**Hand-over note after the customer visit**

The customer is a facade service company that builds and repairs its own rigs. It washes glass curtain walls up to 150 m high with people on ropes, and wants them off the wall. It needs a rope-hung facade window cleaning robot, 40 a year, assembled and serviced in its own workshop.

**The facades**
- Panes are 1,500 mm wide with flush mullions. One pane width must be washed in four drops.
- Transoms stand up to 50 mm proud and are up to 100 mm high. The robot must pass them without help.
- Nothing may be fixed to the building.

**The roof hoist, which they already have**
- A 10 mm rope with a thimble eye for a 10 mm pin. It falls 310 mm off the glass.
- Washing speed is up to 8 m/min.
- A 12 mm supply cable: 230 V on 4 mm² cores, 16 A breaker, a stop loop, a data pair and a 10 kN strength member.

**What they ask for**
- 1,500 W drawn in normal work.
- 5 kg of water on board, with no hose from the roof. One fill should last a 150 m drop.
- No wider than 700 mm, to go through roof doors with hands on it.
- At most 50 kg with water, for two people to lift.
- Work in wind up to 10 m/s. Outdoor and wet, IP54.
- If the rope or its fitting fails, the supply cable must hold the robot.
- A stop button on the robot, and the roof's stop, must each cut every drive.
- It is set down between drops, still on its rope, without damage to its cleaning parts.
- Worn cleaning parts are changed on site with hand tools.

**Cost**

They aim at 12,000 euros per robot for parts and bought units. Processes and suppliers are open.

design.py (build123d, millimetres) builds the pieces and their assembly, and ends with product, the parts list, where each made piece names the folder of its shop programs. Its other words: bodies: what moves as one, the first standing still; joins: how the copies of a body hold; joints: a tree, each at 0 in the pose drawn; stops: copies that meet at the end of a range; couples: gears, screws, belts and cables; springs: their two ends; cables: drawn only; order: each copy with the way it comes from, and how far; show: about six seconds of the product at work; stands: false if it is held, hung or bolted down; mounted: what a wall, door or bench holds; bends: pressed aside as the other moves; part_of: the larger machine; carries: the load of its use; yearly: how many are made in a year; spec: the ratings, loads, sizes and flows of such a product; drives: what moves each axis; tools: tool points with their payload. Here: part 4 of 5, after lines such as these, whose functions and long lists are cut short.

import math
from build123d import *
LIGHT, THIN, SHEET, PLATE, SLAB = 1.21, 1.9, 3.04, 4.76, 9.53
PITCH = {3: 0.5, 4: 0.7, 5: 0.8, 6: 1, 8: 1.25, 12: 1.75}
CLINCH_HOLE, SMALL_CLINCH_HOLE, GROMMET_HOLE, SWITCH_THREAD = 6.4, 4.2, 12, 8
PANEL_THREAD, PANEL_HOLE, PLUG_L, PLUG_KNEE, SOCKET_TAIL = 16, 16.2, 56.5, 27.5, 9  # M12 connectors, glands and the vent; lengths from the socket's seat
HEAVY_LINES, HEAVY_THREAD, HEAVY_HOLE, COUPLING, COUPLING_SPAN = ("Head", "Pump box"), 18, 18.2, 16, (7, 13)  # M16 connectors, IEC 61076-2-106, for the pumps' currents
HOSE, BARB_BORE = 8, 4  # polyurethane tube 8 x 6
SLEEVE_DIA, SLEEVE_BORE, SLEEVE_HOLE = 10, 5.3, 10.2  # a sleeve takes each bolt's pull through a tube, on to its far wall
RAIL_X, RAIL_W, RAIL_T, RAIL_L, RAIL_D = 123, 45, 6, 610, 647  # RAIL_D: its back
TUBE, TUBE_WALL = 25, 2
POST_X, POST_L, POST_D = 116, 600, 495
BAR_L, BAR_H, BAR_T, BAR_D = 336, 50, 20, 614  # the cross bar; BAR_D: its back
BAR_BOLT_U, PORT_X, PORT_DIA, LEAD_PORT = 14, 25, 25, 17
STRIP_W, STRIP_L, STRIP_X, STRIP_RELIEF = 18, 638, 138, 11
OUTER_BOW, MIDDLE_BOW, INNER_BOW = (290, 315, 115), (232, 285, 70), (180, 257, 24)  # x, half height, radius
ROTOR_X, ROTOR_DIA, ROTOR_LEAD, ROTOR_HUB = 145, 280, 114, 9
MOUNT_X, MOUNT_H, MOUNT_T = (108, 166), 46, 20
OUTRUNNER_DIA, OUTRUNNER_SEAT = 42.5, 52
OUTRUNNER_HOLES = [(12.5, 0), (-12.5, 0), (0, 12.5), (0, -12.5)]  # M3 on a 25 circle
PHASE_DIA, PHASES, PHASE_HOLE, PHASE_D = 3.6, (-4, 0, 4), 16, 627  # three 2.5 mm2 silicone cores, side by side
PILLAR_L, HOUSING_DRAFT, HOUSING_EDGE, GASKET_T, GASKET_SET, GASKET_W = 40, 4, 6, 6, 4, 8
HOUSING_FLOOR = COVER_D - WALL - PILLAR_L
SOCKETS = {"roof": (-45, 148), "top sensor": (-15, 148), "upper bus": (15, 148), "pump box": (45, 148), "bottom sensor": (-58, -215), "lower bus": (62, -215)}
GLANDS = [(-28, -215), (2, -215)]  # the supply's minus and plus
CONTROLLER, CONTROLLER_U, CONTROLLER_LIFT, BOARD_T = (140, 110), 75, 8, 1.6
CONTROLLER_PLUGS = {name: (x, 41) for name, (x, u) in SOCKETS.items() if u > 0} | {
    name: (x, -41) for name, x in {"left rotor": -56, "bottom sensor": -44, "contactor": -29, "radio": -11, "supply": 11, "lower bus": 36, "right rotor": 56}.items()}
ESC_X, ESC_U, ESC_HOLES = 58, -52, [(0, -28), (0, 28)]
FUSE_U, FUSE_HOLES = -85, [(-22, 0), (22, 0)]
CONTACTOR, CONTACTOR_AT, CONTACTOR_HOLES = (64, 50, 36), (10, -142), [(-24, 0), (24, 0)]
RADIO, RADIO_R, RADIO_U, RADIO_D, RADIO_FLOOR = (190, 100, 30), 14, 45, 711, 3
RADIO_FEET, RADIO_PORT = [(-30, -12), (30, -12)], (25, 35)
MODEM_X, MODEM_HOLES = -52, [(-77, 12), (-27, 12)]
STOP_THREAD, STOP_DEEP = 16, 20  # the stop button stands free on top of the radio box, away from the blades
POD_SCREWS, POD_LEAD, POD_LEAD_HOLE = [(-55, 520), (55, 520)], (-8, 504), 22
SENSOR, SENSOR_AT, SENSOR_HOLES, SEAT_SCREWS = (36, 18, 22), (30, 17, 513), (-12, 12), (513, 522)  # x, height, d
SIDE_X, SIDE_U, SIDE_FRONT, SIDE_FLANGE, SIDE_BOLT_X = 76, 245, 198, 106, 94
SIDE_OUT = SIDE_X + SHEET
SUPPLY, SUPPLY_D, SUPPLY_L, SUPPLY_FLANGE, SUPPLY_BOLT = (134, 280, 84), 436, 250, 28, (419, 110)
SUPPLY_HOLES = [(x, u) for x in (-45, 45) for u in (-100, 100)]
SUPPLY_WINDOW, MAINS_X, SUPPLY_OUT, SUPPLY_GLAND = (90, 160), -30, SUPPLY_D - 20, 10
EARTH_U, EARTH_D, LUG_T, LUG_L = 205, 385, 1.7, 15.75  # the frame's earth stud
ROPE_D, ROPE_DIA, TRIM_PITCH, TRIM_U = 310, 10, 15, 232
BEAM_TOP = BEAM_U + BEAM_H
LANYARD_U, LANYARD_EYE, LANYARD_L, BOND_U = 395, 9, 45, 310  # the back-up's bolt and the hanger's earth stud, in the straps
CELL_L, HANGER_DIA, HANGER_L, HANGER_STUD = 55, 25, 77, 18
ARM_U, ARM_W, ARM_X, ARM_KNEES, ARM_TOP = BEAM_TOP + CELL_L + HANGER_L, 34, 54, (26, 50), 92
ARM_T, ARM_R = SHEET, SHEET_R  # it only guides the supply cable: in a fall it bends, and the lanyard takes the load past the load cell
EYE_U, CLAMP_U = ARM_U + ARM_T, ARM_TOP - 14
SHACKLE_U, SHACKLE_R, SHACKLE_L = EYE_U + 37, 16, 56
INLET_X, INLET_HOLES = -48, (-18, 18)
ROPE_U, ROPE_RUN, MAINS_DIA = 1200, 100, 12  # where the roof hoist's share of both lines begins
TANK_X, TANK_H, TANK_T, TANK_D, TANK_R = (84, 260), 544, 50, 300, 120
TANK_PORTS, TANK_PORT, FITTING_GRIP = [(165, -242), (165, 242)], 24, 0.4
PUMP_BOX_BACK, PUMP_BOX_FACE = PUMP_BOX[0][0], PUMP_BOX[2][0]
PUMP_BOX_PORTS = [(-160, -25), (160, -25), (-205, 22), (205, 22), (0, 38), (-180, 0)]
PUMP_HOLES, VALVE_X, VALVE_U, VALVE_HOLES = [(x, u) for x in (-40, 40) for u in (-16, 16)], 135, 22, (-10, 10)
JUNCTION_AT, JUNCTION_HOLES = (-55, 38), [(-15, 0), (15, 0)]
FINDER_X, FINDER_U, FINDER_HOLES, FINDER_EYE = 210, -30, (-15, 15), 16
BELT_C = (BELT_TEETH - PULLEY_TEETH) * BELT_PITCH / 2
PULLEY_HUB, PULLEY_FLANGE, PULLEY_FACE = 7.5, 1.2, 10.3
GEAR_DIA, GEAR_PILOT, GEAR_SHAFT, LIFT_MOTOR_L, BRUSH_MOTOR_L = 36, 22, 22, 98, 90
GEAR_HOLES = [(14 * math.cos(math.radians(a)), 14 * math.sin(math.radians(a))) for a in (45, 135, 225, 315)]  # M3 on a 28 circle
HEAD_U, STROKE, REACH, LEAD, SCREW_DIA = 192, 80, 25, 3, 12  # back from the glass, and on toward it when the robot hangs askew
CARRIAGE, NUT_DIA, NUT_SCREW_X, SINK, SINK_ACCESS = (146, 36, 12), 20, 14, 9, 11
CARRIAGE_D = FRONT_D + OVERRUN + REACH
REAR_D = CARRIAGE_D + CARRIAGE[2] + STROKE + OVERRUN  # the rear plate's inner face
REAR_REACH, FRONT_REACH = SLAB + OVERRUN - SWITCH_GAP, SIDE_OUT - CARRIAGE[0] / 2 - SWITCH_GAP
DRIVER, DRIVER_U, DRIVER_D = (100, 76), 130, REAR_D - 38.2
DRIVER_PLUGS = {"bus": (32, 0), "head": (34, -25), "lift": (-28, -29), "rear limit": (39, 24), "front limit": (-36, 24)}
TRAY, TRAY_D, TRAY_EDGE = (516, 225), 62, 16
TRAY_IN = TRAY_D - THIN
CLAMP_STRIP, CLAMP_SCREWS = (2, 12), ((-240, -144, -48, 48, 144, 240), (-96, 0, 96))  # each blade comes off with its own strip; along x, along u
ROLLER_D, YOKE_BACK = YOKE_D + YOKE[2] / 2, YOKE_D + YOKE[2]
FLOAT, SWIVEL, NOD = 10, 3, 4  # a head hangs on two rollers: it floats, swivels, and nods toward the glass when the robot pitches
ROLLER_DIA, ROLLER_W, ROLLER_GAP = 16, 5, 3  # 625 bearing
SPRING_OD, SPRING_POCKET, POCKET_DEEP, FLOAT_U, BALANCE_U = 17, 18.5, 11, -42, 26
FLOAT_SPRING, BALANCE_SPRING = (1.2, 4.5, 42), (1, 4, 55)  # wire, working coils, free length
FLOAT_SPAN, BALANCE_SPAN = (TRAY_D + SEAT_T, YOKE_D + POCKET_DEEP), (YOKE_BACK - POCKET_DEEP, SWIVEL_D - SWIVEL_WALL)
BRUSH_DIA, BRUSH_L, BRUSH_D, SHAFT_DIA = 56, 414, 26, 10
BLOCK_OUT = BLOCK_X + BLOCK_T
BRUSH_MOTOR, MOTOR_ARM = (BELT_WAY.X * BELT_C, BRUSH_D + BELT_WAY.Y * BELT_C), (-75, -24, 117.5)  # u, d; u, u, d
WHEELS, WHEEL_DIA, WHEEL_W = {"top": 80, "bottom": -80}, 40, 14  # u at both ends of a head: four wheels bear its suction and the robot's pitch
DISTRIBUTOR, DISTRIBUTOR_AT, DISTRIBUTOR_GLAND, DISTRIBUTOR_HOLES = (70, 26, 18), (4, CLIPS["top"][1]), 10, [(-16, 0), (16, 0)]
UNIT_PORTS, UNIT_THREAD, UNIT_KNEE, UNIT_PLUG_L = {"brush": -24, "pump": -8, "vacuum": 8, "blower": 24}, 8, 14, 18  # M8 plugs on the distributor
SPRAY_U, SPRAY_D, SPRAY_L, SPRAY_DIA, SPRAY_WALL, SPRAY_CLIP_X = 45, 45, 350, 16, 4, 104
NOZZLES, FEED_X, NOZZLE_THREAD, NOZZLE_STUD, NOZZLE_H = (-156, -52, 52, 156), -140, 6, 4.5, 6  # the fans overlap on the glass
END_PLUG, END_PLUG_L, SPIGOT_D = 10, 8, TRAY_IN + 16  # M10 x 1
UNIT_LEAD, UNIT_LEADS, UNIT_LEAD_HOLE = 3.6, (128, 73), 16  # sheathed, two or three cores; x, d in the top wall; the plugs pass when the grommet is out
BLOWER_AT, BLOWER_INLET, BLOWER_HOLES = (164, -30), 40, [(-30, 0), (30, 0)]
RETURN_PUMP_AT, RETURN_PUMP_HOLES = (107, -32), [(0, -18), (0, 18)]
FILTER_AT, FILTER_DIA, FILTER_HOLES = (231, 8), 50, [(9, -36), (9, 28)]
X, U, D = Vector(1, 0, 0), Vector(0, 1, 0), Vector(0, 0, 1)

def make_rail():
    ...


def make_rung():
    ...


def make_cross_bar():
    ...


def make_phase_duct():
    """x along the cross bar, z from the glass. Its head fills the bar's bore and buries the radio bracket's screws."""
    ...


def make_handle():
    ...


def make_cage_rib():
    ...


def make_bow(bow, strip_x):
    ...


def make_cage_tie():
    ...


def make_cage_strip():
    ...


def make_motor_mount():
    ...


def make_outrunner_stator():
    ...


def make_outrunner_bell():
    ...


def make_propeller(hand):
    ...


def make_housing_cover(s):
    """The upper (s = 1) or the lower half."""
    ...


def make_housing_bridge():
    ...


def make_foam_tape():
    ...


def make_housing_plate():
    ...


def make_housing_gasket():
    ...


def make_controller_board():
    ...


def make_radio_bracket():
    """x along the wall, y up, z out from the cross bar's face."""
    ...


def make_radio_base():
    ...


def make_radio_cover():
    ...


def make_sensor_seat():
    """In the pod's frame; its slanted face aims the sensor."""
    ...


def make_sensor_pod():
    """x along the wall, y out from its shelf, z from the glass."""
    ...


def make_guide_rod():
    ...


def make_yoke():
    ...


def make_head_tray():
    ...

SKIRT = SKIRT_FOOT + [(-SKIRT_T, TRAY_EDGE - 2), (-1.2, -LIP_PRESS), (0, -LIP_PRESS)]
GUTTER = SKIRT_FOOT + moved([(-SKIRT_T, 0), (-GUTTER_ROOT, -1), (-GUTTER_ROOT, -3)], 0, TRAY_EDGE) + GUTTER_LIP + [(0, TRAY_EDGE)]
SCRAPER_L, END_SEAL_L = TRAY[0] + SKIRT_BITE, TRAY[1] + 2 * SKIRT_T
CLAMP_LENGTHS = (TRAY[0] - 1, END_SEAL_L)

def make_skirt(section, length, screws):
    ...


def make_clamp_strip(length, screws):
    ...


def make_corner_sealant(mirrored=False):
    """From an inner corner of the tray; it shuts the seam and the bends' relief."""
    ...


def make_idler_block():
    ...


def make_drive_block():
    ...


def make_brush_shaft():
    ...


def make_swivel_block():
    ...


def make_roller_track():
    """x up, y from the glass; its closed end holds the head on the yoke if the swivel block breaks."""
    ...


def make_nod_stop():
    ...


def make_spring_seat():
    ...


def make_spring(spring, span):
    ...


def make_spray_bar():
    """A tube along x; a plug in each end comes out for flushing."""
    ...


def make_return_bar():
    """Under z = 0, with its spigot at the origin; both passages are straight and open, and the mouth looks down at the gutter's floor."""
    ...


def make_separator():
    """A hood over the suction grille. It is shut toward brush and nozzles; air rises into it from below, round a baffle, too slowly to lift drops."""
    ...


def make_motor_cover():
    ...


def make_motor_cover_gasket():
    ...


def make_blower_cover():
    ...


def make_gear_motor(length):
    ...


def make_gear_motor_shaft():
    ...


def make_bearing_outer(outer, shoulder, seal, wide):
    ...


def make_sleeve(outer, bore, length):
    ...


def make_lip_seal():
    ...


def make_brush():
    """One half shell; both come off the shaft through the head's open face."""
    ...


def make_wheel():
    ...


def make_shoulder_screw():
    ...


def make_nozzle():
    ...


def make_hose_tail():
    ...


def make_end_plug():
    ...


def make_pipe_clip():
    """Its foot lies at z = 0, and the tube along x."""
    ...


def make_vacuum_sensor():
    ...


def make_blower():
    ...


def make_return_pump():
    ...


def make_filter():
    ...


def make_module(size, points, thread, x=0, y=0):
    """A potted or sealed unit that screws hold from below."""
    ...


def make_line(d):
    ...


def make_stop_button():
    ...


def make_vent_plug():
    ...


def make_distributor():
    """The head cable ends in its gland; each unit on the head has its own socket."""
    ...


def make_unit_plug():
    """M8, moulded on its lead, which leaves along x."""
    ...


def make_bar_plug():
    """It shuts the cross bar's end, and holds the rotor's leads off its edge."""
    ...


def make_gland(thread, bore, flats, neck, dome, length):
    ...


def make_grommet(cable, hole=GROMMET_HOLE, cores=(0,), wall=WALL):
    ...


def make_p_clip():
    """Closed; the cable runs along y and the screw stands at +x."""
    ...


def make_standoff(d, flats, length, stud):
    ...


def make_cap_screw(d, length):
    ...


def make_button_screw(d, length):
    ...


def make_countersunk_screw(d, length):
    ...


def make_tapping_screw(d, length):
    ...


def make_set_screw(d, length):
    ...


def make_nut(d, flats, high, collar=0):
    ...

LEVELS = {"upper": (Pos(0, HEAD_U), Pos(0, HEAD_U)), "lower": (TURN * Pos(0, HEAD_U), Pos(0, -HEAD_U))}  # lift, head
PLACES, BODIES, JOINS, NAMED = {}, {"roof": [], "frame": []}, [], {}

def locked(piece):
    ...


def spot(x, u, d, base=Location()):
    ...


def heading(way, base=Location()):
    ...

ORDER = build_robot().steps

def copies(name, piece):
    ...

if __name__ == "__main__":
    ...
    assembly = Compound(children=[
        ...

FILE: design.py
        *copies("Sensor seat", make_sensor_seat()),  # Sensor seat
        *copies("Obstacle sensor", make_module(SENSOR, [(x, 0) for x in SENSOR_HOLES], 3)),  # Obstacle sensor
        *copies("Sensor pod", make_sensor_pod()),  # Sensor pod
        *copies("Housing plate", make_housing_plate()),  # Housing plate
        *copies("Cable gland", make_gland(PANEL_THREAD, 10, 19, 15.2, 21.2, 25)),  # Cable gland
        *copies("Rotor controller", make_module((32, 70, 14), ESC_HOLES, 3)),  # Rotor controller
        *copies("Fuse block", make_module((64, 36, 26), FUSE_HOLES, 3)),  # Fuse block
        *copies("Contactor", make_module(CONTACTOR, CONTACTOR_HOLES, 4)),  # Contactor
        *copies("Standoff M3x8", make_standoff(3, 5.5, CONTROLLER_LIFT, 4.5)),  # Standoff M3x8
        *copies("Controller board", make_controller_board()),  # Controller board
        *copies("Standoff M4x40", make_standoff(4, 7, PILLAR_L, 0)),  # Standoff M4x40
        *copies("Housing gasket", make_housing_gasket()),  # Housing gasket
        *copies("Housing bridge", make_housing_bridge()),  # Housing bridge
        *copies("Foam tape", make_foam_tape()),  # Foam tape
        *copies("Lower housing cover", make_housing_cover(-1)),  # Lower housing cover
        *copies("Vent plug", make_vent_plug()),  # Vent plug
        *copies("Stop button", make_stop_button()),  # Stop button
        *copies("Stop button nut", make_nut(STOP_THREAD, 19, 3)),  # Stop button nut
        *copies("Rail", make_rail()),  # Rail
        *copies("Rung", make_rung()),  # Rung
        *copies("Bar sleeve", make_sleeve(SLEEVE_DIA, SLEEVE_BORE, RAIL_D - BAR_D - TUBE_WALL)),  # Bar sleeve
        *copies("Cross bar", make_cross_bar()),  # Cross bar
        *copies("Phase duct", make_phase_duct()),  # Phase duct
        *copies("Bar plug", make_bar_plug()),  # Bar plug
        *copies("Motor mount", make_motor_mount()),  # Motor mount
        *copies("Rotor motor", make_outrunner_stator()),  # Rotor motor
        *copies("Rotor motor bell", make_outrunner_bell()),  # Rotor motor bell
        *copies("Right propeller", make_propeller(-1)),  # Right propeller
        *copies("Left propeller", make_propeller(1)),  # Left propeller
        *copies("Radio base", make_radio_base()),  # Radio base
        *copies("Radio modem", make_module((78, 50, 16), MODEM_HOLES, 3, MODEM_X)),  # Radio modem
        *copies("Radio cover", make_radio_cover()),  # Radio cover
        *copies("Radio bracket", make_radio_bracket()),  # Radio bracket
        *copies("Cage strip", make_cage_strip()),  # Cage strip
        *copies("Cage rib", make_cage_rib()),  # Cage rib
        *copies("Outer front bow", make_bow(OUTER_BOW, STRIP_X)),  # Outer front bow
        *copies("Middle front bow", make_bow(MIDDLE_BOW, STRIP_X)),  # Middle front bow
        *copies("Inner front bow", make_bow(INNER_BOW, STRIP_X)),  # Inner front bow
        *copies("Outer rear bow", make_bow(OUTER_BOW, POST_X)),  # Outer rear bow
        *copies("Middle rear bow", make_bow(MIDDLE_BOW, POST_X)),  # Middle rear bow
        *copies("Cage tie", make_cage_tie()),  # Cage tie
        *copies("Handle", make_handle()),  # Handle
        *copies("Upper housing cover", make_housing_cover(1)),  # Upper housing cover
        *copies("Sealing washer M4", make_sleeve(9, 4.3, 0.8)),  # Sealing washer M4
        *copies("Head tray", make_head_tray()),  # Head tray
        *copies("Spring seat", make_spring_seat()),  # Spring seat
        *copies("Float spring", make_spring(FLOAT_SPRING, FLOAT_SPAN)),  # Float spring
        *copies("Balance spring", make_spring(BALANCE_SPRING, BALANCE_SPAN)),  # Balance spring
        *copies("Yoke", make_yoke()),  # Yoke
        *copies("Guide rod", make_guide_rod()),  # Guide rod
        *copies("Roller spacer", make_sleeve(8, 5.3, ROLLER_GAP)),  # Roller spacer
        *copies("Roller inner ring", make_sleeve(8.4, 5, ROLLER_W)),  # Roller inner ring
        *copies("Roller outer ring", make_bearing_outer(ROLLER_DIA, 13.2, 8.5, ROLLER_W)),  # Roller outer ring
        *copies("Roller track", make_roller_track()),  # Roller track
        *copies("Nod stop", make_nod_stop()),  # Nod stop
        *copies("Swivel block", make_swivel_block()),  # Swivel block
        *copies("Blower", make_blower()),  # Blower
        *copies("Separator", make_separator()),  # Separator
        *copies("Vacuum sensor", make_vacuum_sensor()),  # Vacuum sensor
        *copies("Return pump", make_return_pump()),  # Return pump
        *copies("Upper blower cover", make_blower_cover()),  # Upper blower cover
        *copies("Head distributor", make_distributor()),  # Head distributor
        *copies("Unit plug", make_unit_plug()),  # Unit plug
        *copies("Lead grommet", make_grommet(UNIT_LEAD, UNIT_LEAD_HOLE, PHASES)),  # Lead grommet
        *copies("P-clip", make_p_clip()),  # P-clip
        *copies("Spray bar", make_spray_bar()),  # Spray bar
        *copies("Pipe clip", make_pipe_clip()),  # Pipe clip
        *copies("End plug", make_end_plug()),  # End plug
        *copies("Hose tail", make_hose_tail()),  # Hose tail
        *copies("Nozzle", make_nozzle()),  # Nozzle
        *copies("Return bar", make_return_bar()),  # Return bar
        *copies("Drive block", make_drive_block()),  # Drive block
        *copies("Lip seal", make_lip_seal()),  # Lip seal
        *copies("Wheel", make_wheel()),  # Wheel
        *copies("Wheel axle, thread lock", make_shoulder_screw()),  # Wheel axle, thread lock
        *copies("Idler block", make_idler_block()),  # Idler block
        *copies("Brush shaft", make_brush_shaft()),  # Brush shaft
        *copies("Roller brush", make_brush()),  # Roller brush
        *copies("Brush motor", make_gear_motor(BRUSH_MOTOR_L)),  # Brush motor
        *copies("Brush motor shaft", make_gear_motor_shaft()),  # Brush motor shaft
        *copies("Motor cover", make_motor_cover()),  # Motor cover
        *copies("Motor cover gasket", make_motor_cover_gasket()),  # Motor cover gasket
        *copies("Upper filter", make_filter()),  # Upper filter
        *copies("Scraper", make_skirt(SKIRT, SCRAPER_L, CLAMP_SCREWS[0])),  # Scraper
        *copies("Gutter scraper", make_skirt(GUTTER, SCRAPER_L, CLAMP_SCREWS[0])),  # Gutter scraper
        *copies("End seal", make_skirt(SKIRT, END_SEAL_L, CLAMP_SCREWS[1])),  # End seal
        *copies("Long clamp strip", make_clamp_strip(CLAMP_LENGTHS[0], CLAMP_SCREWS[0])),  # Long clamp strip
        *copies("Short clamp strip", make_clamp_strip(CLAMP_LENGTHS[1], CLAMP_SCREWS[1])),  # Short clamp strip
        *copies("Corner sealant", make_corner_sealant()),  # Corner sealant
        *copies("Mirrored corner sealant", make_corner_sealant(mirrored=True)),  # Mirrored corner sealant
        *copies("Lower blower cover", make_blower_cover()),  # Lower blower cover
        *copies("Lower filter", make_filter()),  # Lower filter
        *copies("Rope", make_line(ROPE_DIA)),  # Rope
        *copies("Supply cable", make_line(MAINS_DIA)),  # Supply cable
        *copies("Cap screw M3x12, thread lock", make_cap_screw(3, 12)),  # Cap screw M3x12, thread lock
        *copies("Cap screw M4x12", make_cap_screw(4, 12)),  # Cap screw M4x12
        *copies("Cap screw M4x16, thread lock", make_cap_screw(4, 16)),  # Cap screw M4x16, thread lock
        *copies("Cap screw M5x25, thread lock", make_cap_screw(5, 25)),  # Cap screw M5x25, thread lock
        *copies("Cap screw M6x16, thread lock", make_cap_screw(6, 16)),  # Cap screw M6x16, thread lock
        *copies("Cap screw M8x30", make_cap_screw(8, 30)),  # Cap screw M8x30
        *copies("Countersunk screw M4x20, thread lock", make_countersunk_screw(4, 20)),  # Countersunk screw M4x20, thread lock
        *copies("Screw M3x6", make_button_screw(3, 6)),  # Screw M3x6
        *copies("Screw M3x8", make_button_screw(3, 8)),  # Screw M3x8
        *copies("Screw M3x10, thread lock", make_button_screw(3, 10)),  # Screw M3x10, thread lock
        *copies("Screw M3x8, thread lock", make_button_screw(3, 8)),  # Screw M3x8, thread lock
        *copies("Blade screw M3x10, thread lock", make_button_screw(3, 10)),  # Blade screw M3x10, thread lock
        *copies("Screw M4x8, thread lock", make_button_screw(4, 8)),  # Screw M4x8, thread lock
        *copies("Screw M4x10", make_button_screw(4, 10)),  # Screw M4x10
        *copies("Screw M4x12, thread lock", make_button_screw(4, 12)),  # Screw M4x12, thread lock
        *copies("Screw M5x10, thread lock", make_button_screw(5, 10)),  # Screw M5x10, thread lock
        *copies("Screw M5x12, thread lock", make_button_screw(5, 12)),  # Screw M5x12, thread lock
        *copies("Screw M5x16, thread lock", make_button_screw(5, 16)),  # Screw M5x16, thread lock
        *copies("Screw M5x20", make_button_screw(5, 20)),  # Screw M5x20
        *copies("Screw M5x30, thread lock", make_button_screw(5, 30)),  # Screw M5x30, thread lock
        *copies("Screw M5x35, thread lock", make_button_screw(5, 35)),  # Screw M5x35, thread lock
        *copies("Screw M5x40", make_button_screw(5, 40)),  # Screw M5x40
        *copies("Screw M5x50, thread lock", make_button_screw(5, 50)),  # Screw M5x50, thread lock
        *copies("Screw M5x60", make_button_screw(5, 60)),  # Screw M5x60
        *copies("Set screw M4x4, thread lock", make_set_screw(4, 4)),  # Set screw M4x4, thread lock
        *copies("Tapping screw 3.5x13", make_tapping_screw(3.5, 13)),  # Tapping screw 3.5x13
        *copies("Tapping screw 3.5x19", make_tapping_screw(3.5, 19)),  # Tapping screw 3.5x19
        *copies("Tapping screw 3.5x25", make_tapping_screw(3.5, 25)),  # Tapping screw 3.5x25
        *copies("Tapping screw 4.2x9.5", make_tapping_screw(4.2, 9.5)),  # Tapping screw 4.2x9.5
        *copies("Tapping screw 4.2x16", make_tapping_screw(4.2, 16)),  # Tapping screw 4.2x16
    ])


# ======================================================================== the product
def made(name, material, finish, **words):
    return {name: {"folder": name.lower().replace(" ", "_"), "material": material, "finish": finish, **words}}


def bought(name, what, material, finish, grams, *threads, **words):
    return {locked(name): {"bought": what, "material": material, "finish": finish, "grams": grams, **({"threads": [t for some in threads for t in some]} if threads else {}), **words}}


def thread(d, z0, z1, points=((0, 0),), male=False, pitch=None):
    return [{"male": male, "d": d, "pitch": pitch or PITCH[d], "from": [x, y, z0], "to": [x, y, z1]} for x, y in points]


def radial(d, r0, r1, *heights):
    return [{"male": False, "d": d, "pitch": PITCH[d], "from": [0, -r0, z], "to": [0, -r1, z]} for z in heights]


AL, AL_SHEET, AL_TUBE, INOX = "aluminium 6061-T6", "aluminium 5052-H32", "aluminium 6063-T6", "stainless steel 304"
WHITE, CREAM, GREY, SILVER = "#f1f1ee", "#e6dfc8", "#aaa9a8", "#d9d9d6"
ROTOR_MOTOR = "brushless outrunner motor 3520, 550 KV, 24 V, 900 W, 40 A, potted, sealed stainless bearings"
LIFT_MOTOR = "planetary gear motor 36 mm, 24 V, 40 W, 1100 rpm, 0.25 N m, encoder"
BRUSH_GEAR_MOTOR = "planetary gear motor 36 mm, 24 V, 40 W, 300 rpm, 0.6 N m, suppressed, IP65"
LEAD_SCREW = "lead screw Tr12x3, stainless, ends machined, with flanged bronze nut"
BEARING = "stainless ball bearing 608-2RS C4, 8 x 22 x 7"  # wide play, since both rings are pressed
ROLLER = "stainless ball bearing 625-2RS, 5 x 16 x 5"
SHACKLE = "dee shackle 10 mm with screw pin, stainless, 1 t"
LIMIT_SWITCH = "inductive limit switch M8x1, all-metal, 3 mm range on aluminium, 24 V, IP67"
FILTER = "water filter bowl 50 x 130 with 20 micron cartridge"
STOP = "emergency stop button, 16 mm, short body, 30 mm mushroom head, latching, NC contact, 24 V 3 A, IP65"
CODINGS = {"Sensor": "A-coded, 4 poles, 4 A", "Roof": "A-coded, 8 poles, 2 A", "Bus": "L-coded, 4 poles, 16 A"}

HEAVY_CODINGS = {"Pump box": "keyed, 12 poles, 3 A each", "Head": "keyed, 8 poles, 5 A each"}
PLUG_THREAD = thread(12, 10, 1.5, male=True, pitch=1)

PIECES = {
    **made("Rail", AL, SILVER + " anodised"), **made("Rung", AL, SILVER + " anodised"),
    **made("Post", AL_TUBE, SILVER + " anodised"), **made("Cross tube", AL_TUBE, SILVER + " anodised"), **made("Cross bar", AL_TUBE, SILVER + " anodised"),
    **made("Handle", AL_SHEET, "black paint"), **made("Motor mount", AL, "black anodised"),
    **{k: v for name in ("Cage rib", "Cage strip", "Cage tie", "Outer front bow", "Middle front bow", "Inner front bow", "Outer rear bow", "Middle rear bow")
       for k, v in made(name, INOX, "stainless steel").items()},
    **made("Housing plate", AL_SHEET, "aluminium"), **made("Housing bridge", "PA12", WHITE + " paint"),
    **made("Upper housing cover", "ASA", WHITE + " plastic"), **made("Lower housing cover", "ASA", WHITE + " plastic"),
    **made("Housing gasket", "foam", "black foam"), **made("Motor box gasket", "foam", "grey foam"), **made("Belt cover gasket", "foam", "grey foam"),
    **made("Motor cover gasket", "foam", "grey foam"), **made("Board holder", "PA12", "grey plastic"), **made("Sensor seat", "PA12", "grey plastic"),
    **made("Housing spacer", AL, "aluminium"), **made("Controller board", "FR4", "green"), **made("Driver board", "FR4", "green"),
    **made("Radio bracket", AL_SHEET, "#55544c paint"), **made("Radio base", "PA12", WHITE + " paint"), **made("Radio cover", "PA12", WHITE + " paint"),
    **made("Sensor shelf", AL_SHEET, SILVER + " anodised"), **made("Sensor pod", "PA12", WHITE + " paint"),
    **made("Side plate", AL_SHEET, "#8c8c8e anodised"), **made("Supply tray", AL_SHEET, "aluminium"),
    **made("Hanger strap", INOX, "stainless steel"), **made("Hanger beam", AL, "aluminium"), **made("Hanger post", INOX, "stainless steel"), **made("Cable arm", INOX, "stainless steel"),
    **made("Tank", "HDPE", WHITE + " plastic"), **made("Tank stud", AL, "aluminium"), **made("Tank bracket", AL_TUBE, "aluminium"),
    **made("Pump box shell", AL_SHEET, SILVER + " paint"), **made("Pump box lid", AL_SHEET, SILVER + " paint"), **made("Pump box end", "PA12", WHITE + " paint"),
    **made("Lift front plate", AL, "aluminium"), **made("Lift rear plate", AL, "aluminium"), **made("Carriage", AL, "aluminium"),
    **made("Guide rod", "stainless steel 316", "stainless steel"), **made("Yoke", AL, "aluminium"), **made("Roller track", AL, SILVER + " anodised"),
    **made("Motor box", "PA12", GREY + " paint"), **made("Belt cover", "PA12", GREY + " paint"), **made("Skid", AL_SHEET, GREY + " paint"),
    **made("Motor plate", INOX, "stainless steel"), **made("Nod stop", INOX, "stainless steel"), **made("Phase duct", "PA12", "grey plastic"),
    **made("Long clamp strip", AL_TUBE, "black anodised"), **made("Short clamp strip", AL_TUBE, SILVER + " anodised"),
    **made("Head tray", AL_SHEET, "#e4e2da paint"), **{k: v for name in ("Scraper", "Gutter scraper", "End seal") for k, v in made(name, "rubber EPDM", "black rubber").items()},
    **made("Drive block", AL, "aluminium"), **made("Idler block", AL, "aluminium"), **made("Brush shaft", INOX, "stainless steel"),
    **made("Swivel block", "PA12", "#8d8b96 plastic"), **made("Spring seat", "acetal (POM)", "black plastic"),
    **made("Float spring", INOX, "stainless steel"), **made("Balance spring", INOX, "stainless steel"),
    **made("Spray bar", AL_TUBE, SILVER + " anodised"), **made("Return bar", "PA12", "grey plastic"), **made("Separator", "PA12", "grey plastic"),
    **made("Motor cover", "PA12", "#ebe8dc paint"),
    **made("Upper blower cover", "PA12", WHITE + " paint", folder="blower_cover"), **made("Lower blower cover", "PA12", CREAM + " paint", folder="blower_cover"),

    **bought("Rotor motor", ROTOR_MOTOR, "copper on silicon steel", "black anodised", 135, thread(3, 0, 6, OUTRUNNER_HOLES)),
    **bought("Rotor motor bell", ROTOR_MOTOR, "aluminium and steel", "black anodised", 85, thread(6, OUTRUNNER_SEAT, OUTRUNNER_SEAT + 20, male=True)),
    **bought("Left propeller", "carbon propeller 11 x 4.5, right hand", "carbon fibre", "black plastic", 16),
    **bought("Right propeller", "carbon propeller 11 x 4.5, left hand", "carbon fibre", "black plastic", 16),
    **bought("Rotor controller", "brushless speed controller 24 V 60 A, potted", "aluminium", "black anodised", 75, thread(3, 0, 8, ESC_HOLES)),
    **bought("Fuse block", "distribution block 32 V 100 A with blade fuses 40, 40 and 25 A and a separate 2 A way", "PBT-GF30", "black plastic", 90, thread(3, 0, 8, FUSE_HOLES)),
    **bought("Contactor", "sealed DC contactor 100 A, coil 24 V 5 W with suppressor", "PBT-GF30", "black plastic", 200, thread(4, 0, 8, CONTACTOR_HOLES)),
    **bought("Power supply", "potted power supply 230 V to 24 V 2000 W, 83 A, full power from 180 V, IP67, case and minus earthed, fused", "aluminium", "aluminium", 4700, thread(4, 0, 8, SUPPLY_HOLES)),
    **bought("Inlet box", "junction box with bayonet socket, 230 V 16 A, earth and five signal poles, IP68", "PA6-GF30 V0", "black plastic", 150),
    **bought("Radio modem", "radio modem 868 MHz with built-in aerial, 24 V, RS485", "ABS", "black plastic", 70, thread(3, 0, 8, MODEM_HOLES)),
    **bought("Obstacle sensor", "measuring laser distance sensor 24 V, 0.1 to 1 m within 2 mm, analogue output, IP67", "ABS", "black plastic", 40, thread(3, 0, 8, [(x, 0) for x in SENSOR_HOLES])),
    **bought("Range finder", "ultrasonic range finder 24 V, 30 to 250 mm within 1.5 mm, analogue output, IP67", "ABS", "black plastic", 35, thread(3, 0, 8, [(x, 0) for x in FINDER_HOLES])),
    **bought("Load cell", "in-line load cell M12, 10 kN, with amplifier, IP67", INOX, "stainless steel", 290, thread(12, 0, -24, male=True), thread(12, CELL_L, CELL_L - 22)),
    **bought("Vacuum sensor", "vacuum sensor 24 V, 0 to -10 kPa, M5 with sealing ring, IP65", "PBT-GF30", "black plastic", 12, thread(5, 0, -5, male=True)),
    **bought("Stop button", STOP, "PA6", "red plastic", 22, thread(STOP_THREAD, 0, -STOP_DEEP, male=True, pitch=1)),
    **bought("Stop button nut", "panel nut M16x1", "brass", "nickel", 3, thread(STOP_THREAD, 0, 3, pitch=1)),
    **bought("Panel nut M16", "panel nut M16x1.5", "brass", "nickel", 3, thread(PANEL_THREAD, 0, 3, pitch=1.5)),
    **bought("Vent plug", "membrane vent plug M16x1.5, IP68", "PA6", "black plastic", 3, thread(PANEL_THREAD, 0, -8, male=True, pitch=1.5)),
    **{k: v for line, coding in CODINGS.items() for k, v in (
        bought(line + " socket", f"M12 panel socket, {coding}, rear fitting, with leads, IP67", "brass", "nickel", 14, thread(PANEL_THREAD, 0, 10, male=True, pitch=1.5), thread(12, 10, 1, pitch=1))
        | bought(line + " plug", f"M12 cable plug, straight, {coding}, IP67", "PA6", "black plastic", 18, PLUG_THREAD)).items()},
    **{k: v for line, coding in HEAVY_CODINGS.items() for k, v in (
        bought(line + " socket", f"M16 panel socket, {coding}, rear fitting, with leads, IP67", "brass", "nickel", 20,
               thread(HEAVY_THREAD, 0, COUPLING_SPAN[0], male=True, pitch=0.75), thread(COUPLING, *COUPLING_SPAN, male=True, pitch=0.75))
        | bought(line + " plug", f"M16 cable plug, {'angled' if line == 'Head' else 'straight'}, {coding}, IP67", "PA6", "black plastic", 26,
                 thread(COUPLING, COUPLING_SPAN[0] + 0.5, COUPLING_SPAN[1], pitch=0.75))).items()},
    **bought("Panel nut M18", "panel nut M18x0.75", "brass", "nickel", 3, thread(HEAVY_THREAD, 0, 3, pitch=0.75)),
    **bought("Head distributor", "potted junction box with moulded-on 8-core cable and four coded M8 sockets, 24 V, 4 A each, IP67", "PA6", "grey plastic", 55,
             thread(4, 0, 8, DISTRIBUTOR_HOLES), thread(UNIT_THREAD, DISTRIBUTOR[2], DISTRIBUTOR[2] - 7, [(x, 0) for x in UNIT_PORTS.values()], pitch=1)),
    **bought("Unit plug", "M8 cable plug, angled, coded, 3 poles, 4 A, IP67", "PA6", "grey plastic", 6, thread(UNIT_THREAD, 0, -6, male=True, pitch=1)),
    **bought("Lead grommet", "split EPDM grommet, hole 16, wall 2, for three 3.6 mm leads", "rubber EPDM", "grey rubber", 1),
    **bought("Breather", "snap-in membrane vent, hole 6.4, wall 2, IP67", "TPE", "dark grey plastic", 0.3),
    **bought("Pulley spacer", "stainless spacer 12 x 8.2 x 3", INOX, "stainless steel", 1.4),
    **bought("Limit switch plug", f"M12 cable plug, angled, {CODINGS['Sensor']}, IP67", "PA6", "grey plastic", 18, PLUG_THREAD),
    **bought("Rear limit switch", LIMIT_SWITCH, INOX, "stainless steel", 12, thread(SWITCH_THREAD, 0, -REAR_REACH, male=True, pitch=1)),
    **bought("Front limit switch", LIMIT_SWITCH, INOX, "stainless steel", 12, thread(SWITCH_THREAD, 0, -FRONT_REACH, male=True, pitch=1)),
    **bought("Lift motor", LIFT_MOTOR, "steel and zinc", "steel", 370, thread(3, 0, -7, GEAR_HOLES)),
    **bought("Lift motor shaft", LIFT_MOTOR, "steel C45", "steel", 13),
    **bought("Brush motor", BRUSH_GEAR_MOTOR, "steel and zinc", "steel", 367, thread(3, 0, -7, GEAR_HOLES)),
    **bought("Brush motor shaft", BRUSH_GEAR_MOTOR, "steel C45", "steel", 13),
    **bought("Lead screw", LEAD_SCREW, "stainless steel 303", "stainless steel", 105),
    **bought("Lead nut", LEAD_SCREW, "phosphor bronze", "bronze", 55, thread(4, 0, 4, [(-NUT_SCREW_X, 0), (NUT_SCREW_X, 0)])),
    **bought("Pulley", "timing pulley HTD 3M, 24 teeth, 9 mm belt, bore 8", "aluminium 6061", "aluminium", 14, radial(4, 4, 8, PULLEY_HUB / 2)),
    **bought("Belt", "timing belt HTD 3M, 3 mm pitch, 9 wide, endless, 240 long, 80 teeth", "rubber", "black rubber", 5, flexible=True),
    **bought("Bearing outer ring", BEARING, "stainless steel 420", "stainless steel", 8), **bought("Bearing inner ring", BEARING, "stainless steel 420", "stainless steel", 4),
    **bought("Roller outer ring", ROLLER, "stainless steel 420", "stainless steel", 3), **bought("Roller inner ring", ROLLER, "stainless steel 420", "stainless steel", 2),
    **bought("Roller spacer", "stainless spacer 8 x 5.3 x 3", INOX, "stainless steel", 0.7),
    **bought("Lip seal", "rotary shaft seal 10 x 22 x 7, type A, nbr", "rubber NBR", "black rubber", 5),
    **bought("Guide bush", "flanged plain bush 12 x 14 x 9, flange 20, plastic, for wet use", "acetal (POM)", "dark grey plastic", 0.8),
    **bought("Roller brush", "half shell of a split nylon roller brush 56 x 414, bore 10", "PA6", "#3d6fb0 plastic", 150),
    **bought("Wheel", "polyurethane wheel 40 x 14, plain bore 8", "TPU", "grey plastic", 20),
    **bought("Wheel axle", "shoulder screw 8 x 15, M6, stainless", INOX, "stainless steel", 13, thread(6, 0, -11, male=True)),
    **bought("Nozzle", "flat fan nozzle 120 degrees, 0.2 l/min at 3 bar, M6, with sealant", "stainless steel 303", "stainless steel", 5, thread(NOZZLE_THREAD, 0, -NOZZLE_STUD, male=True)),
    **bought("Hose tail", "hose tail M6 for 8 mm hose, with sealant", "stainless steel 303", "stainless steel", 7, thread(NOZZLE_THREAD, 0, -NOZZLE_STUD, male=True)),
    **bought("End plug", "screw plug DIN 908 M10x1, stainless, with sealing ring", INOX, "stainless steel", 7, thread(END_PLUG, 0, -END_PLUG_L, male=True, pitch=1)),
    **bought("Pipe clip", "snap-in pipe clip 16 mm, with M4 nut", "PP", "grey plastic", 3, thread(4, 0, TRAY_IN - SPRAY_D - SPRAY_DIA / 2)),
    **bought("Corner sealant", "bead of MS polymer sealant", "silicone", "grey rubber", 2),
    **bought("Mirrored corner sealant", "bead of MS polymer sealant", "silicone", "grey rubber", 2),
    **bought("Blower", "brushless suction blower 24 V 60 W, 2 kPa, IP68", "PBT-GF30", "black plastic", 170, thread(4, 0, 7, BLOWER_HOLES)),
    **bought("Return pump", "diaphragm pump 24 V 8 W, 1.5 l/min, self-priming, suppressed, IP65", "PP", "black plastic", 120, thread(4, 0, 7, RETURN_PUMP_HOLES)),
    **bought("Upper filter", FILTER, "PP", WHITE + " plastic", 140, thread(4, 0, 7, FILTER_HOLES)),
    **bought("Lower filter", FILTER, "PP", "#e9e6c6 plastic", 140, thread(4, 0, 7, FILTER_HOLES)),
    **bought("Junction block", "sealed terminal block, 10 poles, 24 V 5 A, IP67", "PA6", "grey plastic", 25, thread(3, 0, 8, JUNCTION_HOLES)),
    **bought("Feed pump", "diaphragm pump 24 V 30 W, 2 l/min, bypass at 3 bar, with tees, suppressed, IP65", "PP", "black plastic", 600, thread(4, 0, 7, PUMP_HOLES)),
    **bought("Water valve", "solenoid water valve 2/2, normally closed, 24 V 5 W, IP65", "PP", "white plastic", 110, thread(4, 0, 7, [(x, 0) for x in VALVE_HOLES])),
    **bought("Filler cap", "push-in tank filler 24 mm with vent and return barb", "TPE", "black plastic", 12),
    **bought("Tank outlet", "push-in tank outlet 24 mm with 100 micron strainer and hose barb", "TPE", "black plastic", 9),
    **bought("Tank outlet with probe", "push-in tank outlet 24 mm with 100 micron strainer, hose barb and low-water probe 24 V", "TPE", "black plastic", 16),
    **bought("Eye bolt", "eye bolt DIN580 M12, 340 kg, stainless A2", INOX, "stainless steel", 163, thread(12, 0, -20.5, male=True)),
    **bought("Shackle", SHACKLE, "stainless steel 316", "stainless steel", 95, [{"male": False, "d": 10, "pitch": 1.5, "from": [-SHACKLE_R - 5.5, SHACKLE_L, 0], "to": [5.5 - SHACKLE_R, SHACKLE_L, 0]}]),
    **bought("Shackle pin", "screw pin M10 of the dee shackle", "stainless steel 316", "stainless steel", 35, thread(10, -2 * SHACKLE_R, -2 * SHACKLE_R - 11, male=True, pitch=1.5)),
    **bought("Rope eye", "eye with solid thimble on 10 mm rope, 22 kN", "PA6", "white plastic", 45),
    **bought("Splice sleeve", "shrink sleeve 15 x 46", "PVC", "#3fa98a plastic", 4),
    **bought("Cable clamp", "wedge clamp for 12 mm cable, with strap, 10 kN", INOX, "dark grey paint", 160),
    **bought("Lanyard eye", "swaged eye terminal, 8.4 hole, on 5 mm stainless wire rope, 14 kN", "stainless steel 316", "stainless steel", 30),
    **bought("Rope", "static kernmantle rope 10 mm, 22 kN", "PA6", "white plastic", 7),
    **bought("Supply cable", "polyurethane supply cable 12 mm, 3 x 4 mm2, two signal pairs and their ground, aramid strength member 10 kN", "TPU", "black rubber", 23),
    **{k: v for d in (3, 4, 6, 8) for k, v in bought(f"Grommet {d}", f"sealing EPDM grommet, hole 12, wall 2, for a {d} mm line", "rubber EPDM", "black rubber", 0.5).items()},
    **bought("Foam tape", "self-adhesive EPDM foam tape 12 x 4, with slip film", "foam", "black foam", 2),
    **bought("Phase grommet", "sealing EPDM grommet, hole 16, wall 2, for three 3.6 mm cores", "rubber EPDM", "black rubber", 1),
    **bought("Split grommet", "split EPDM grommet, hole 22, wall 3, for a 4.5 mm cable", "rubber EPDM", "black rubber", 2.5),
    **bought("Bar plug", "ribbed tube plug 50 x 20 x 2, with three cable holes", "HDPE", "black plastic", 5),
    **bought("P-clip", "nylon P-clip 7 mm, 10 wide, M4, black", "PA6", "black plastic", 0.6),
    **bought("Earth ring terminal", "bare ring terminal 4 mm2, M5", "copper, tinned", "tin", 1.5),
    **bought("Serrated washer M5", "serrated lock washer DIN 6798 A, M5, stainless", INOX, "stainless steel", 0.3),
    **bought("Tube insert", "ribbed square tube insert 25 x 25 x 2 with M6 nut", "PA6", "black plastic", 10, thread(6, 0, -18)),
    **bought("Tube sleeve", "aluminium spacer 10 x 5.3 x 23", "aluminium 6061", "aluminium", 3.5),
    **bought("Bar sleeve", "aluminium spacer 10 x 5.3 x 31", "aluminium 6061", "aluminium", 4.7),
    **bought("Standoff M3x8", "hexagon standoff M3 x 8, male-female, stainless", INOX, "stainless steel", 1.5, thread(3, 0, -4.5, male=True), thread(3, 8, 1.5)),
    **bought("Standoff M4x40", "hexagon standoff M4 x 40, female-female, stainless", INOX, "stainless steel", 11.5, thread(4, 0, 10), thread(4, PILLAR_L, PILLAR_L - 10)),
    "Sealing washer M4": {"bought": "NYLON M4"}, "Cable gland": {"bought": "GLAND M16"}, "Buffer": {"bought": "FOOT 10x5"},
    "Rubber foot": {"bought": "FOOT 16x8", "finish": "grey rubber"}, locked("Blade screw M3x10"): {"bought": "ISO7380 M3x10", "finish": "stainless steel"},
}
STANDARDS = {"Screw": "ISO7380", "Cap screw": "ISO4762", "Tapping screw": "TAPPING", "Set screw": "ISO4026", "Lock nut": "ISO7040", "Clinch nut": "CLINCH", "Washer": "ISO7089",
             "Countersunk screw": "ISO10642", "Dowel pin": "ISO2338"}
for name in [name for name in PLACES if name not in PIECES]:
    kind, size = name.split(",")[0].rsplit(" ", 1)
    PIECES[name] = {"bought": f"{STANDARDS[kind]} {size}", "finish": "stainless steel"}


def hinge(name, on_body, point, axis, base=Location()):
    return {"name": name, "type": "hinge", "on": on_body, "moves": name, "at": spot(*point, base), "axis": heading(axis, base)}


# The hoist stands on the roof and is a machine of its own: 400 W servo, 70 : 1, 110 mm sheave, 15 m/min, spring-applied brake
JOINTS = [{"name": "hoist", "type": "cord", "on": "roof", "moves": "frame", "at": spot(0, ROPE_U, ROPE_D), "axis": [0, 0, -1], "range": [-300, 149700], "hosted": True}]
COUPLES, SPRINGS, STOPS, BENDS, DRIVES, TOOLS = [], [], [], [], [], []
for name, s in (("left", -1), ("right", 1)):
    JOINTS.append(hinge(name + " rotor", "frame", (s * ROTOR_X, 0, BAR_D - MOUNT_T), s * D))
    DRIVES.append({"joint": name + " rotor", "by": NAMED[name + " rotor"], "rated": 0.45, "peak": 0.5, "speed": 11000 * 6, "brake": False})
for level, (lift_base, head_base) in LEVELS.items():
    lift, head = NAMED[level + " lift"], NAMED[level + " head"]
    JOINTS += [
        {"name": level + " lift", "type": "slide", "on": "frame", "moves": level + " carriage", "at": spot(0, 0, CARRIAGE_D, lift_base), "axis": heading(D), "range": [-REACH, STROKE]},
        hinge(level + " screw", "frame", (0, 0, REAR_D), -D, lift_base),
        hinge(level + " lift motor", "frame", (0, BELT_C, REAR_D), -D, lift_base),
        hinge(level + " pitch", level + " carriage", (0, 0, ROLLER_D), -X, head_base) | {"range": [0, NOD]},
        {"name": level + " float", "type": "turn-slide", "on": level + " pitch", "moves": level + " head", "at": spot(0, 0, ROLLER_D, head_base), "axis": heading(D),
         "about": heading(U), "range": {"slide": [0, FLOAT], "turn": [-SWIVEL, SWIVEL]}},
        hinge(level + " brush", level + " head", (0, 0, BRUSH_D), X, head_base),
        hinge(level + " brush motor", level + " head", (-BLOCK_OUT, *BRUSH_MOTOR), X, head_base),
        *[hinge(f"{level} {side} {end} wheel", level + " head", (s * (BLOCK_OUT + WHEEL_W / 2), u, WHEEL_DIA / 2), X, head_base)
          for side, s in (("left", -1), ("right", 1)) for end, u in WHEELS.items()],
    ]
    COUPLES += [
        {"follows": level + " screw", "drive": level + " lift", "ratio": 360 / LEAD, "between": lift["screw"], "unit": True},
        {"follows": level + " lift motor", "drive": level + " screw", "between": lift["pulleys"], "belt": lift["belt"]},
        {"follows": level + " brush motor", "drive": level + " brush", "between": head["pulleys"], "belt": head["belt"]},
    ]
    SPRINGS += [{"copy": spring, "from": [f"{level} {foot}", spot(0, u, span[0], head_base)], "to": [f"{level} {top}", spot(0, u, span[1], head_base)]}
                for spring, u, span, (foot, top) in zip(head["springs"], (FLOAT_U, BALANCE_U), (FLOAT_SPAN, BALANCE_SPAN), (("head", "carriage"), ("carriage", "head")))]
    STOPS += [{"joint": f"{level} {joint}", "at": 0, "between": [head["block"], head["yoke"]]} for joint in ("float.slide", "pitch")]
    STOPS.append({"joint": level + " pitch", "at": NOD, "between": [head["forks"][0], head["guides"][1]]})
    BENDS += [[buffer, head["yoke"]] for buffer in head["buffers"]]
    STOPS.append({"joint": level + " float.slide", "at": FLOAT, "between": [head["tray"], head["guides"][0]]})
    DRIVES += [{"joint": level + " lift", "by": lift["motor"], "rated": 150, "peak": 300, "speed": 50, "brake": False},  # the screw locks itself
               {"joint": level + " brush", "by": head["motor"], "rated": 0.57, "peak": 1.0, "speed": 300 * 6, "brake": False}]
    TOOLS.append({"on": head["tray"], "at": spot(0, 0, TRAY_IN, head_base), "payload_kg": 0.3})  # the water in a head


# ======================================================================== cables and hoses
def point(place, way, body="frame", base=Location()):
    return [body, spot(*place, base), heading(Vector(way).normalized(), base)]


def laid(d, *corners, body="frame", base=Location()):
    """Straight runs on one body, with bends of a little over three diameters."""
    corners = [Vector(c) for c in corners]
    ways = [(b - a).normalized() for a, b in zip(corners, corners[1:])]
    points = [(corners[0], ways[0])]
    for corner, before, after in zip(corners[1:], ways, ways[1:]):
        lead = 3.2 * d * math.tan(math.radians(before.get_angle(after)) / 2)
        points += [(corner - before * lead, before), (corner + after * lead, after)]
    return [point(place, way, body, base) for place, way in points + [(corners[-1], ways[-1])]]


def lead(d, *corners, finish="black rubber", **where):
    return {"d": d, "finish": finish, "through": laid(d, *corners, **where)}


def hose(*corners, **where):
    return lead(HOSE, *corners, finish=PALE_HOSE, **where)


def over(name, d=600):
    """Down from under the housing's roof into one of the controller's plugs."""
    x, u = CONTROLLER_PLUGS[name]
    return (x, CONTROLLER_U + u, d), (x, CONTROLLER_U + u, BOARD_TOP + PLUG_H)


def plug(name, d):
    """From d into a cable plug under the housing."""
    return (*SOCKETS[name], d), (*SOCKETS[name], HOUSING_FLOOR - PLUG_L)


def tail(name, d=600):
    """A housing socket's leads, up to d."""
    return (*SOCKETS[name], HOUSING_FLOOR + SOCKET_TAIL), (*SOCKETS[name], d)


def driver(name, u):
    """Up from u into one of a driver board's plugs, in its lift's frame."""
    x, y = DRIVER_PLUGS[name]
    return (x, u, DRIVER_D + y), (x, DRIVER_U - BOARD_T - PLUG_H, DRIVER_D + y)


def unit_plug(name, u):
    """Down to u from one of the plugs on a head's distributor, in its head's frame."""
    x, d = DISTRIBUTOR_AT[0] + UNIT_PORTS[name], TRAY_D + DISTRIBUTOR[2] + UNIT_KNEE
    return (x, DISTRIBUTOR_AT[1] - UNIT_PLUG_L, d), (x, u, d)


# Rails
#   230 V, 7 A: roof (30 mA RCD, 16 A breaker), 150 m of 3 x 4 mm2 (1.5 ohm), inlet box, 3 x 1.5 mm2 to the power supply, whose case and minus are earthed.
#     The robot gets 220 V in use, and 191 V at 10.6 A with every drive at its peak on mains a tenth low.
#     Two earth wires, 4 mm2, go from the inlet box to the studs on the left side plate and on the left hanger strap.
#   24 V drives, 83 A at most, 58 A in use, 78 A with every drive at its peak: two 10 mm2 silicone cores go to the contactor and the fuse block;
#     from there 40 A on 4 mm2 to each rotor controller, and 25 A on 2.5 mm2 to the controller's J1 (19 A at most).
#     On the controller a 10 A fuse guards each bus cable (1 mm2) and a 2.5 A fuse the pump box cable (0.34 mm2, 3 A poles, 1.7 A in use).
#     The head cable has 0.5 mm2 cores and 5 A poles: on each driver board a 4 A fuse guards the blower, a slow 0.63 A fuse the return pump,
#     and the bridges limit lift and brush to 2.9 A.
#   24 V logic, 1 A: from ahead of the contactor, by the fuse block's 2 A way, to the controller's J11; sensors and radio lie behind its 1 A fuse.
#   5 V, 1 A: a converter on each driver board. 3.3 V, 0.5 A: a converter on the controller.
# Stops
#   The contactor's coil lies in the stop loop (the button on the radio box, then the roof's stop), so any stop cuts every drive, the rotors too,
#   and the hoist brakes when the loop's current fails. The controller senses the loop and the drives' rail, and its Q4 lets the coil
#   pull in again only after a reset from the roof. It runs the rotors only while the load cell shows the robot hanging free, and stops them to land.
# Drivers and inputs
#   rotor motors, 23 A each and 29 A at their peak, on three 2.5 mm2 silicone cores: rotor controllers; their pulses come from the controller's J6 and J7.
#   lift motor with encoder, two limit switches: each driver board's U3 by J3, J4 and J5.
#   brush motor, blower, return pump, vacuum sensor: each driver board's U4, Q1, Q2 and an input by J2, the head cable, its distributor and a plug each.
#     One head lifts only when the other's vacuum sensor shows that it holds.
#   driver boards, 9 A each at most: the controller's J2 and J3 (24 V drives, RS485). The controller biases the bus and ends it; the hoist has the other end.
#   feed pump, two valves, two range finders, low-water probe: the controller's Q1 to Q3 and inputs by J5, the pump box cable and its junction block.
#   obstacle sensors J8 and J9; radio and stop button J10; load cell, roof stop, hoist data and their ground J4.
# Transoms
#   An obstacle sensor gives its range as 0 to 10 V. The controller takes the plane of the glass from both ultrasonic range finders and its own attitude sensor,
#   and works out how far each echo stands in front of it, within 7 mm; from 10 mm it is a transom. No echo, or one from behind the glass, is a free way.
#   If a head meets something unseen, the load cell's reading changes by over 80 N and the hoist stops.
# Hoses go over their barbs and are held by ear clamps; they are drawn to the barbs' tips
PALE, PALE_HOSE, RED, EARTH, PLUG_H = "#dcdad0 plastic", "#e8e6de plastic hose", "red rubber", "#9ab52a plastic", 8
CLAMP_X, CLAMP_TOP, PLUG_TOP = ARM_X - 2, ARM_U + CLAMP_U + 130, BEAM_TOP + 122
JUNCTION_D, BOARD_TOP = PUMP_BOX_FACE - THIN - 28, HOUSING_FLOOR + CONTROLLER_LIFT + BOARD_T
INLET_FACE, WATER_D, SUPPLY_END = ROPE_D + 13, PUMP_BOX_FACE - THIN - 68, SUPPLY[1] / 2 + SUPPLY_GLAND
CONTACTOR_ENDS = [CONTACTOR_AT[1] + s * CONTACTOR[1] / 2 for s in (-1, 1)]
(MINUS_X, GLAND_U), (PLUS_X, _) = GLANDS
HEAD_LOOPS = {"upper": ((-95, 132, 158), (-4, -2, -5)), "lower": ((-100, -158, 138), -D)}  # the middle of each head cable's free loop, and its way there
SENSOR_U, STOP_U = POST_L / 2 + SHEET + 24, RADIO_U + RADIO[2] - STOP_DEEP + 5
CABLES = [
    {"d": ROPE_DIA, "finish": "white plastic", "through": [point((0, ROPE_U, ROPE_D), -U, "roof"), point((0, SHACKLE_U + SHACKLE_L + 120, ROPE_D), -U)]},
    {"d": MAINS_DIA, "finish": "black rubber", "through": [point((CLAMP_X, ROPE_U, ROPE_D), -U, "roof"), point((CLAMP_X, CLAMP_TOP, ROPE_D), -U)]},
    {"d": MAINS_DIA, "finish": "black rubber", "through": [  # its free loop from the clamp to the inlet
        point((CLAMP_X - 11, CLAMP_TOP, ROPE_D - 6), (0, 1, -0.2)), point((-5, 768, ROPE_D - 22), -X), point((-84, 640, ROPE_D - 8), -U), point((INLET_X, PLUG_TOP, ROPE_D), -U)]},
    {"d": 5, "finish": "stainless steel", "through": [  # the lanyard: it ties the cable clamp to the frame past eye bolt, post, load cell and beam
        point((ARM_X + ARM_T + LANYARD_EYE / 2, ARM_U + CLAMP_U - LANYARD_L, ROPE_D), -U), point((SIDE_OUT + SHEET + LANYARD_EYE / 2, LANYARD_U + LANYARD_L, ROPE_D), -U)]},
    lead(7, (INLET_X, 430, INLET_FACE), (INLET_X, 430, SUPPLY_OUT), (-52, 240, SUPPLY_OUT), (MAINS_X, 180, SUPPLY_OUT), (MAINS_X, SUPPLY_END, SUPPLY_OUT)),
    lead(4, (-60, 395, INLET_FACE), (-60, 395, EARTH_D), (-60, 330, EARTH_D), (3.4 - SIDE_X, 280, EARTH_D), (3.4 - SIDE_X, EARTH_U + LUG_L, EARTH_D), finish=EARTH),
    lead(4, (-62, 386, INLET_FACE), (-62, 386, 343), (3.4 - SIDE_OUT, BOND_U, 343), (3.4 - SIDE_OUT, BOND_U, ROPE_D + LUG_L), finish=EARTH),
    lead(3, (-16, BEAM_TOP + CELL_L / 2, ROPE_D), (INLET_X + 20, BEAM_TOP + CELL_L / 2, ROPE_D)),
    lead(5, (-40, 405, INLET_FACE), (-40, 405, 350), (-12, 405, 395), (-12, 300, 440), (-12, 215, 440), *plug("roof", 440)),
    lead(7, (PLUS_X, -SUPPLY_END, SUPPLY_OUT), (PLUS_X, GLAND_U, SUPPLY_OUT), (PLUS_X, GLAND_U, 595), (PLUS_X, CONTACTOR_ENDS[0], 595), finish=RED),
    lead(7, (MINUS_X, -SUPPLY_END, SUPPLY_OUT), (MINUS_X, GLAND_U, SUPPLY_OUT), (MINUS_X, GLAND_U, 595), (MINUS_X, -170, 595), (MINUS_X, -130, 585), (MINUS_X, FUSE_U - 18, 585)),
    lead(7, (CONTACTOR_AT[0], CONTACTOR_ENDS[1], 585), (CONTACTOR_AT[0], FUSE_U - 18, 585), finish=RED),
    lead(4, (24, CONTACTOR_ENDS[1], 585), (24, FUSE_U - 18, 585)),  # to the 2 A way and back
    lead(4, (-13, CONTACTOR_ENDS[1], 598), (-13, 10, 598), *over("contactor", 598)),
    *[lead(PHASE_DIA, *[(CONTROLLER_PLUGS["supply"][0] + x, u, BOARD_TOP + 4) for u in (FUSE_U + 18, CONTROLLER_U - CONTROLLER[1] / 2)], finish=finish) for x, finish in ((-3.6, RED), (3.6, "black rubber"))],
    *[lead(4, *tail(name), *over(name)) for name, (_, u) in SOCKETS.items() if u > 0],
    lead(4, *tail("bottom sensor", 592), (-40, -130, 592), (-40, -20, 600), *over("bottom sensor")),
    lead(4, *tail("lower bus", 594), (62, -90, 594), (40, -10, 600), *over("lower bus")),
    lead(4.5, (SENSOR_AT[0] - SENSOR[0] / 2, SENSOR_U, POD_LEAD[1]), (POD_LEAD[0], SENSOR_U, POD_LEAD[1]), (POD_LEAD[0], 250, POD_LEAD[1]), (-15, 215, 496), *plug("top sensor", 496)),
    lead(4.5, (SENSOR[0] / 2 - SENSOR_AT[0], -SENSOR_U, POD_LEAD[1]), (-POD_LEAD[0], -SENSOR_U, POD_LEAD[1]), (-POD_LEAD[0], -275, POD_LEAD[1]), (-58, -255, 494), *plug("bottom sensor", 494)),
    lead(3, (-STOP_THREAD / 2, STOP_U, RADIO_D), (MODEM_X + 39, STOP_U, RADIO_D)),
    lead(4, (STOP_THREAD / 2, STOP_U, RADIO_D), (RADIO_PORT[0], STOP_U + 3, RADIO_D), (RADIO_PORT[0], STOP_U + 3, RADIO_D - RADIO_PORT[1]), (RADIO_PORT[0], 0, RADIO_D - RADIO_PORT[1]),
         (19, 0, 650), (19, 0, 630), (0, 0, 624), (0, 0, 600), *over("radio")),
    lead(6, (JUNCTION_AT[0] + 22, JUNCTION_AT[1], 163), (*PUMP_BOX_PORTS[4], 163), (*PUMP_BOX_PORTS[4], 275), *plug("pump box", 290)),
    lead(3, (*JUNCTION_AT, JUNCTION_D), (*JUNCTION_AT, 142), (JUNCTION_AT[0], 21.9, 142)),
    lead(3, *[(-TANK_PORTS[0][0], TANK_PORTS[0][1], d) for d in (TANK_D - 16, 266)], (-180, -150, 266), (*PUMP_BOX_PORTS[5], 266), (*PUMP_BOX_PORTS[5], 166),
         (-95, PUMP_BOX_PORTS[5][1], 166), (-95, JUNCTION_AT[1], 166), (JUNCTION_AT[0] - 22, JUNCTION_AT[1], 166)),
]

for s, name in ((-1, "left"), (1, "right")):
    motor_d, port, outlet = BAR_D - MOUNT_T - 4.5, s * PORT_X, (s * PUMP_BOX_PORTS[1][0], PUMP_BOX_PORTS[1][1])
    CABLES += [
        *[lead(4.2, (s * 32, u, 574), (s * (ESC_X - 16), u, 574), finish=finish) for u, finish in ((-74, RED), (-80, "black rubber"))],
        lead(3.5, (s * 68, ESC_U + 35, 576), (s * 68, -6, 576), (s * 56, 14, 599), *over(name + " rotor", 599)),
        *[lead(PHASE_DIA, (s * (ESC_X + u), ESC_U + 35, 574), (s * (ESC_X + u), u, 574), (port, u, 574), (port, u, PHASE_D), (s * 183, u, PHASE_D), (s * 183, u, motor_d),
               (s * (ROTOR_X + OUTRUNNER_DIA / 2), u, motor_d)) for u in PHASES],
        lead(3, (JUNCTION_AT[0] + 15 * s, 35, JUNCTION_D), (JUNCTION_AT[0] + 15 * s, 35, 146), (s * 88, 35, 146), (s * 104, VALVE_U, 150), (s * (VALVE_X - 16), VALVE_U, 150)),
        lead(3, (JUNCTION_AT[0] + 8 * s, 43, JUNCTION_D), (JUNCTION_AT[0] + 8 * s, 43, 138), (s * 222, 43, 138), (s * 222, 10, 112), (s * 222, FINDER_U + 12, 112)),
        hose((s * TANK_PORTS[0][0], TANK_PORTS[0][1] + 24, TANK_D - 9), (s * TANK_PORTS[0][0], -150, TANK_D - 9), (*outlet, 270), (*outlet, WATER_D), (32 + 24 * s, -VALVE_U, WATER_D)),
        hose((32 + 24 * s, VALVE_U, WATER_D), (s * (VALVE_X - 23), VALVE_U, WATER_D)),
    ]
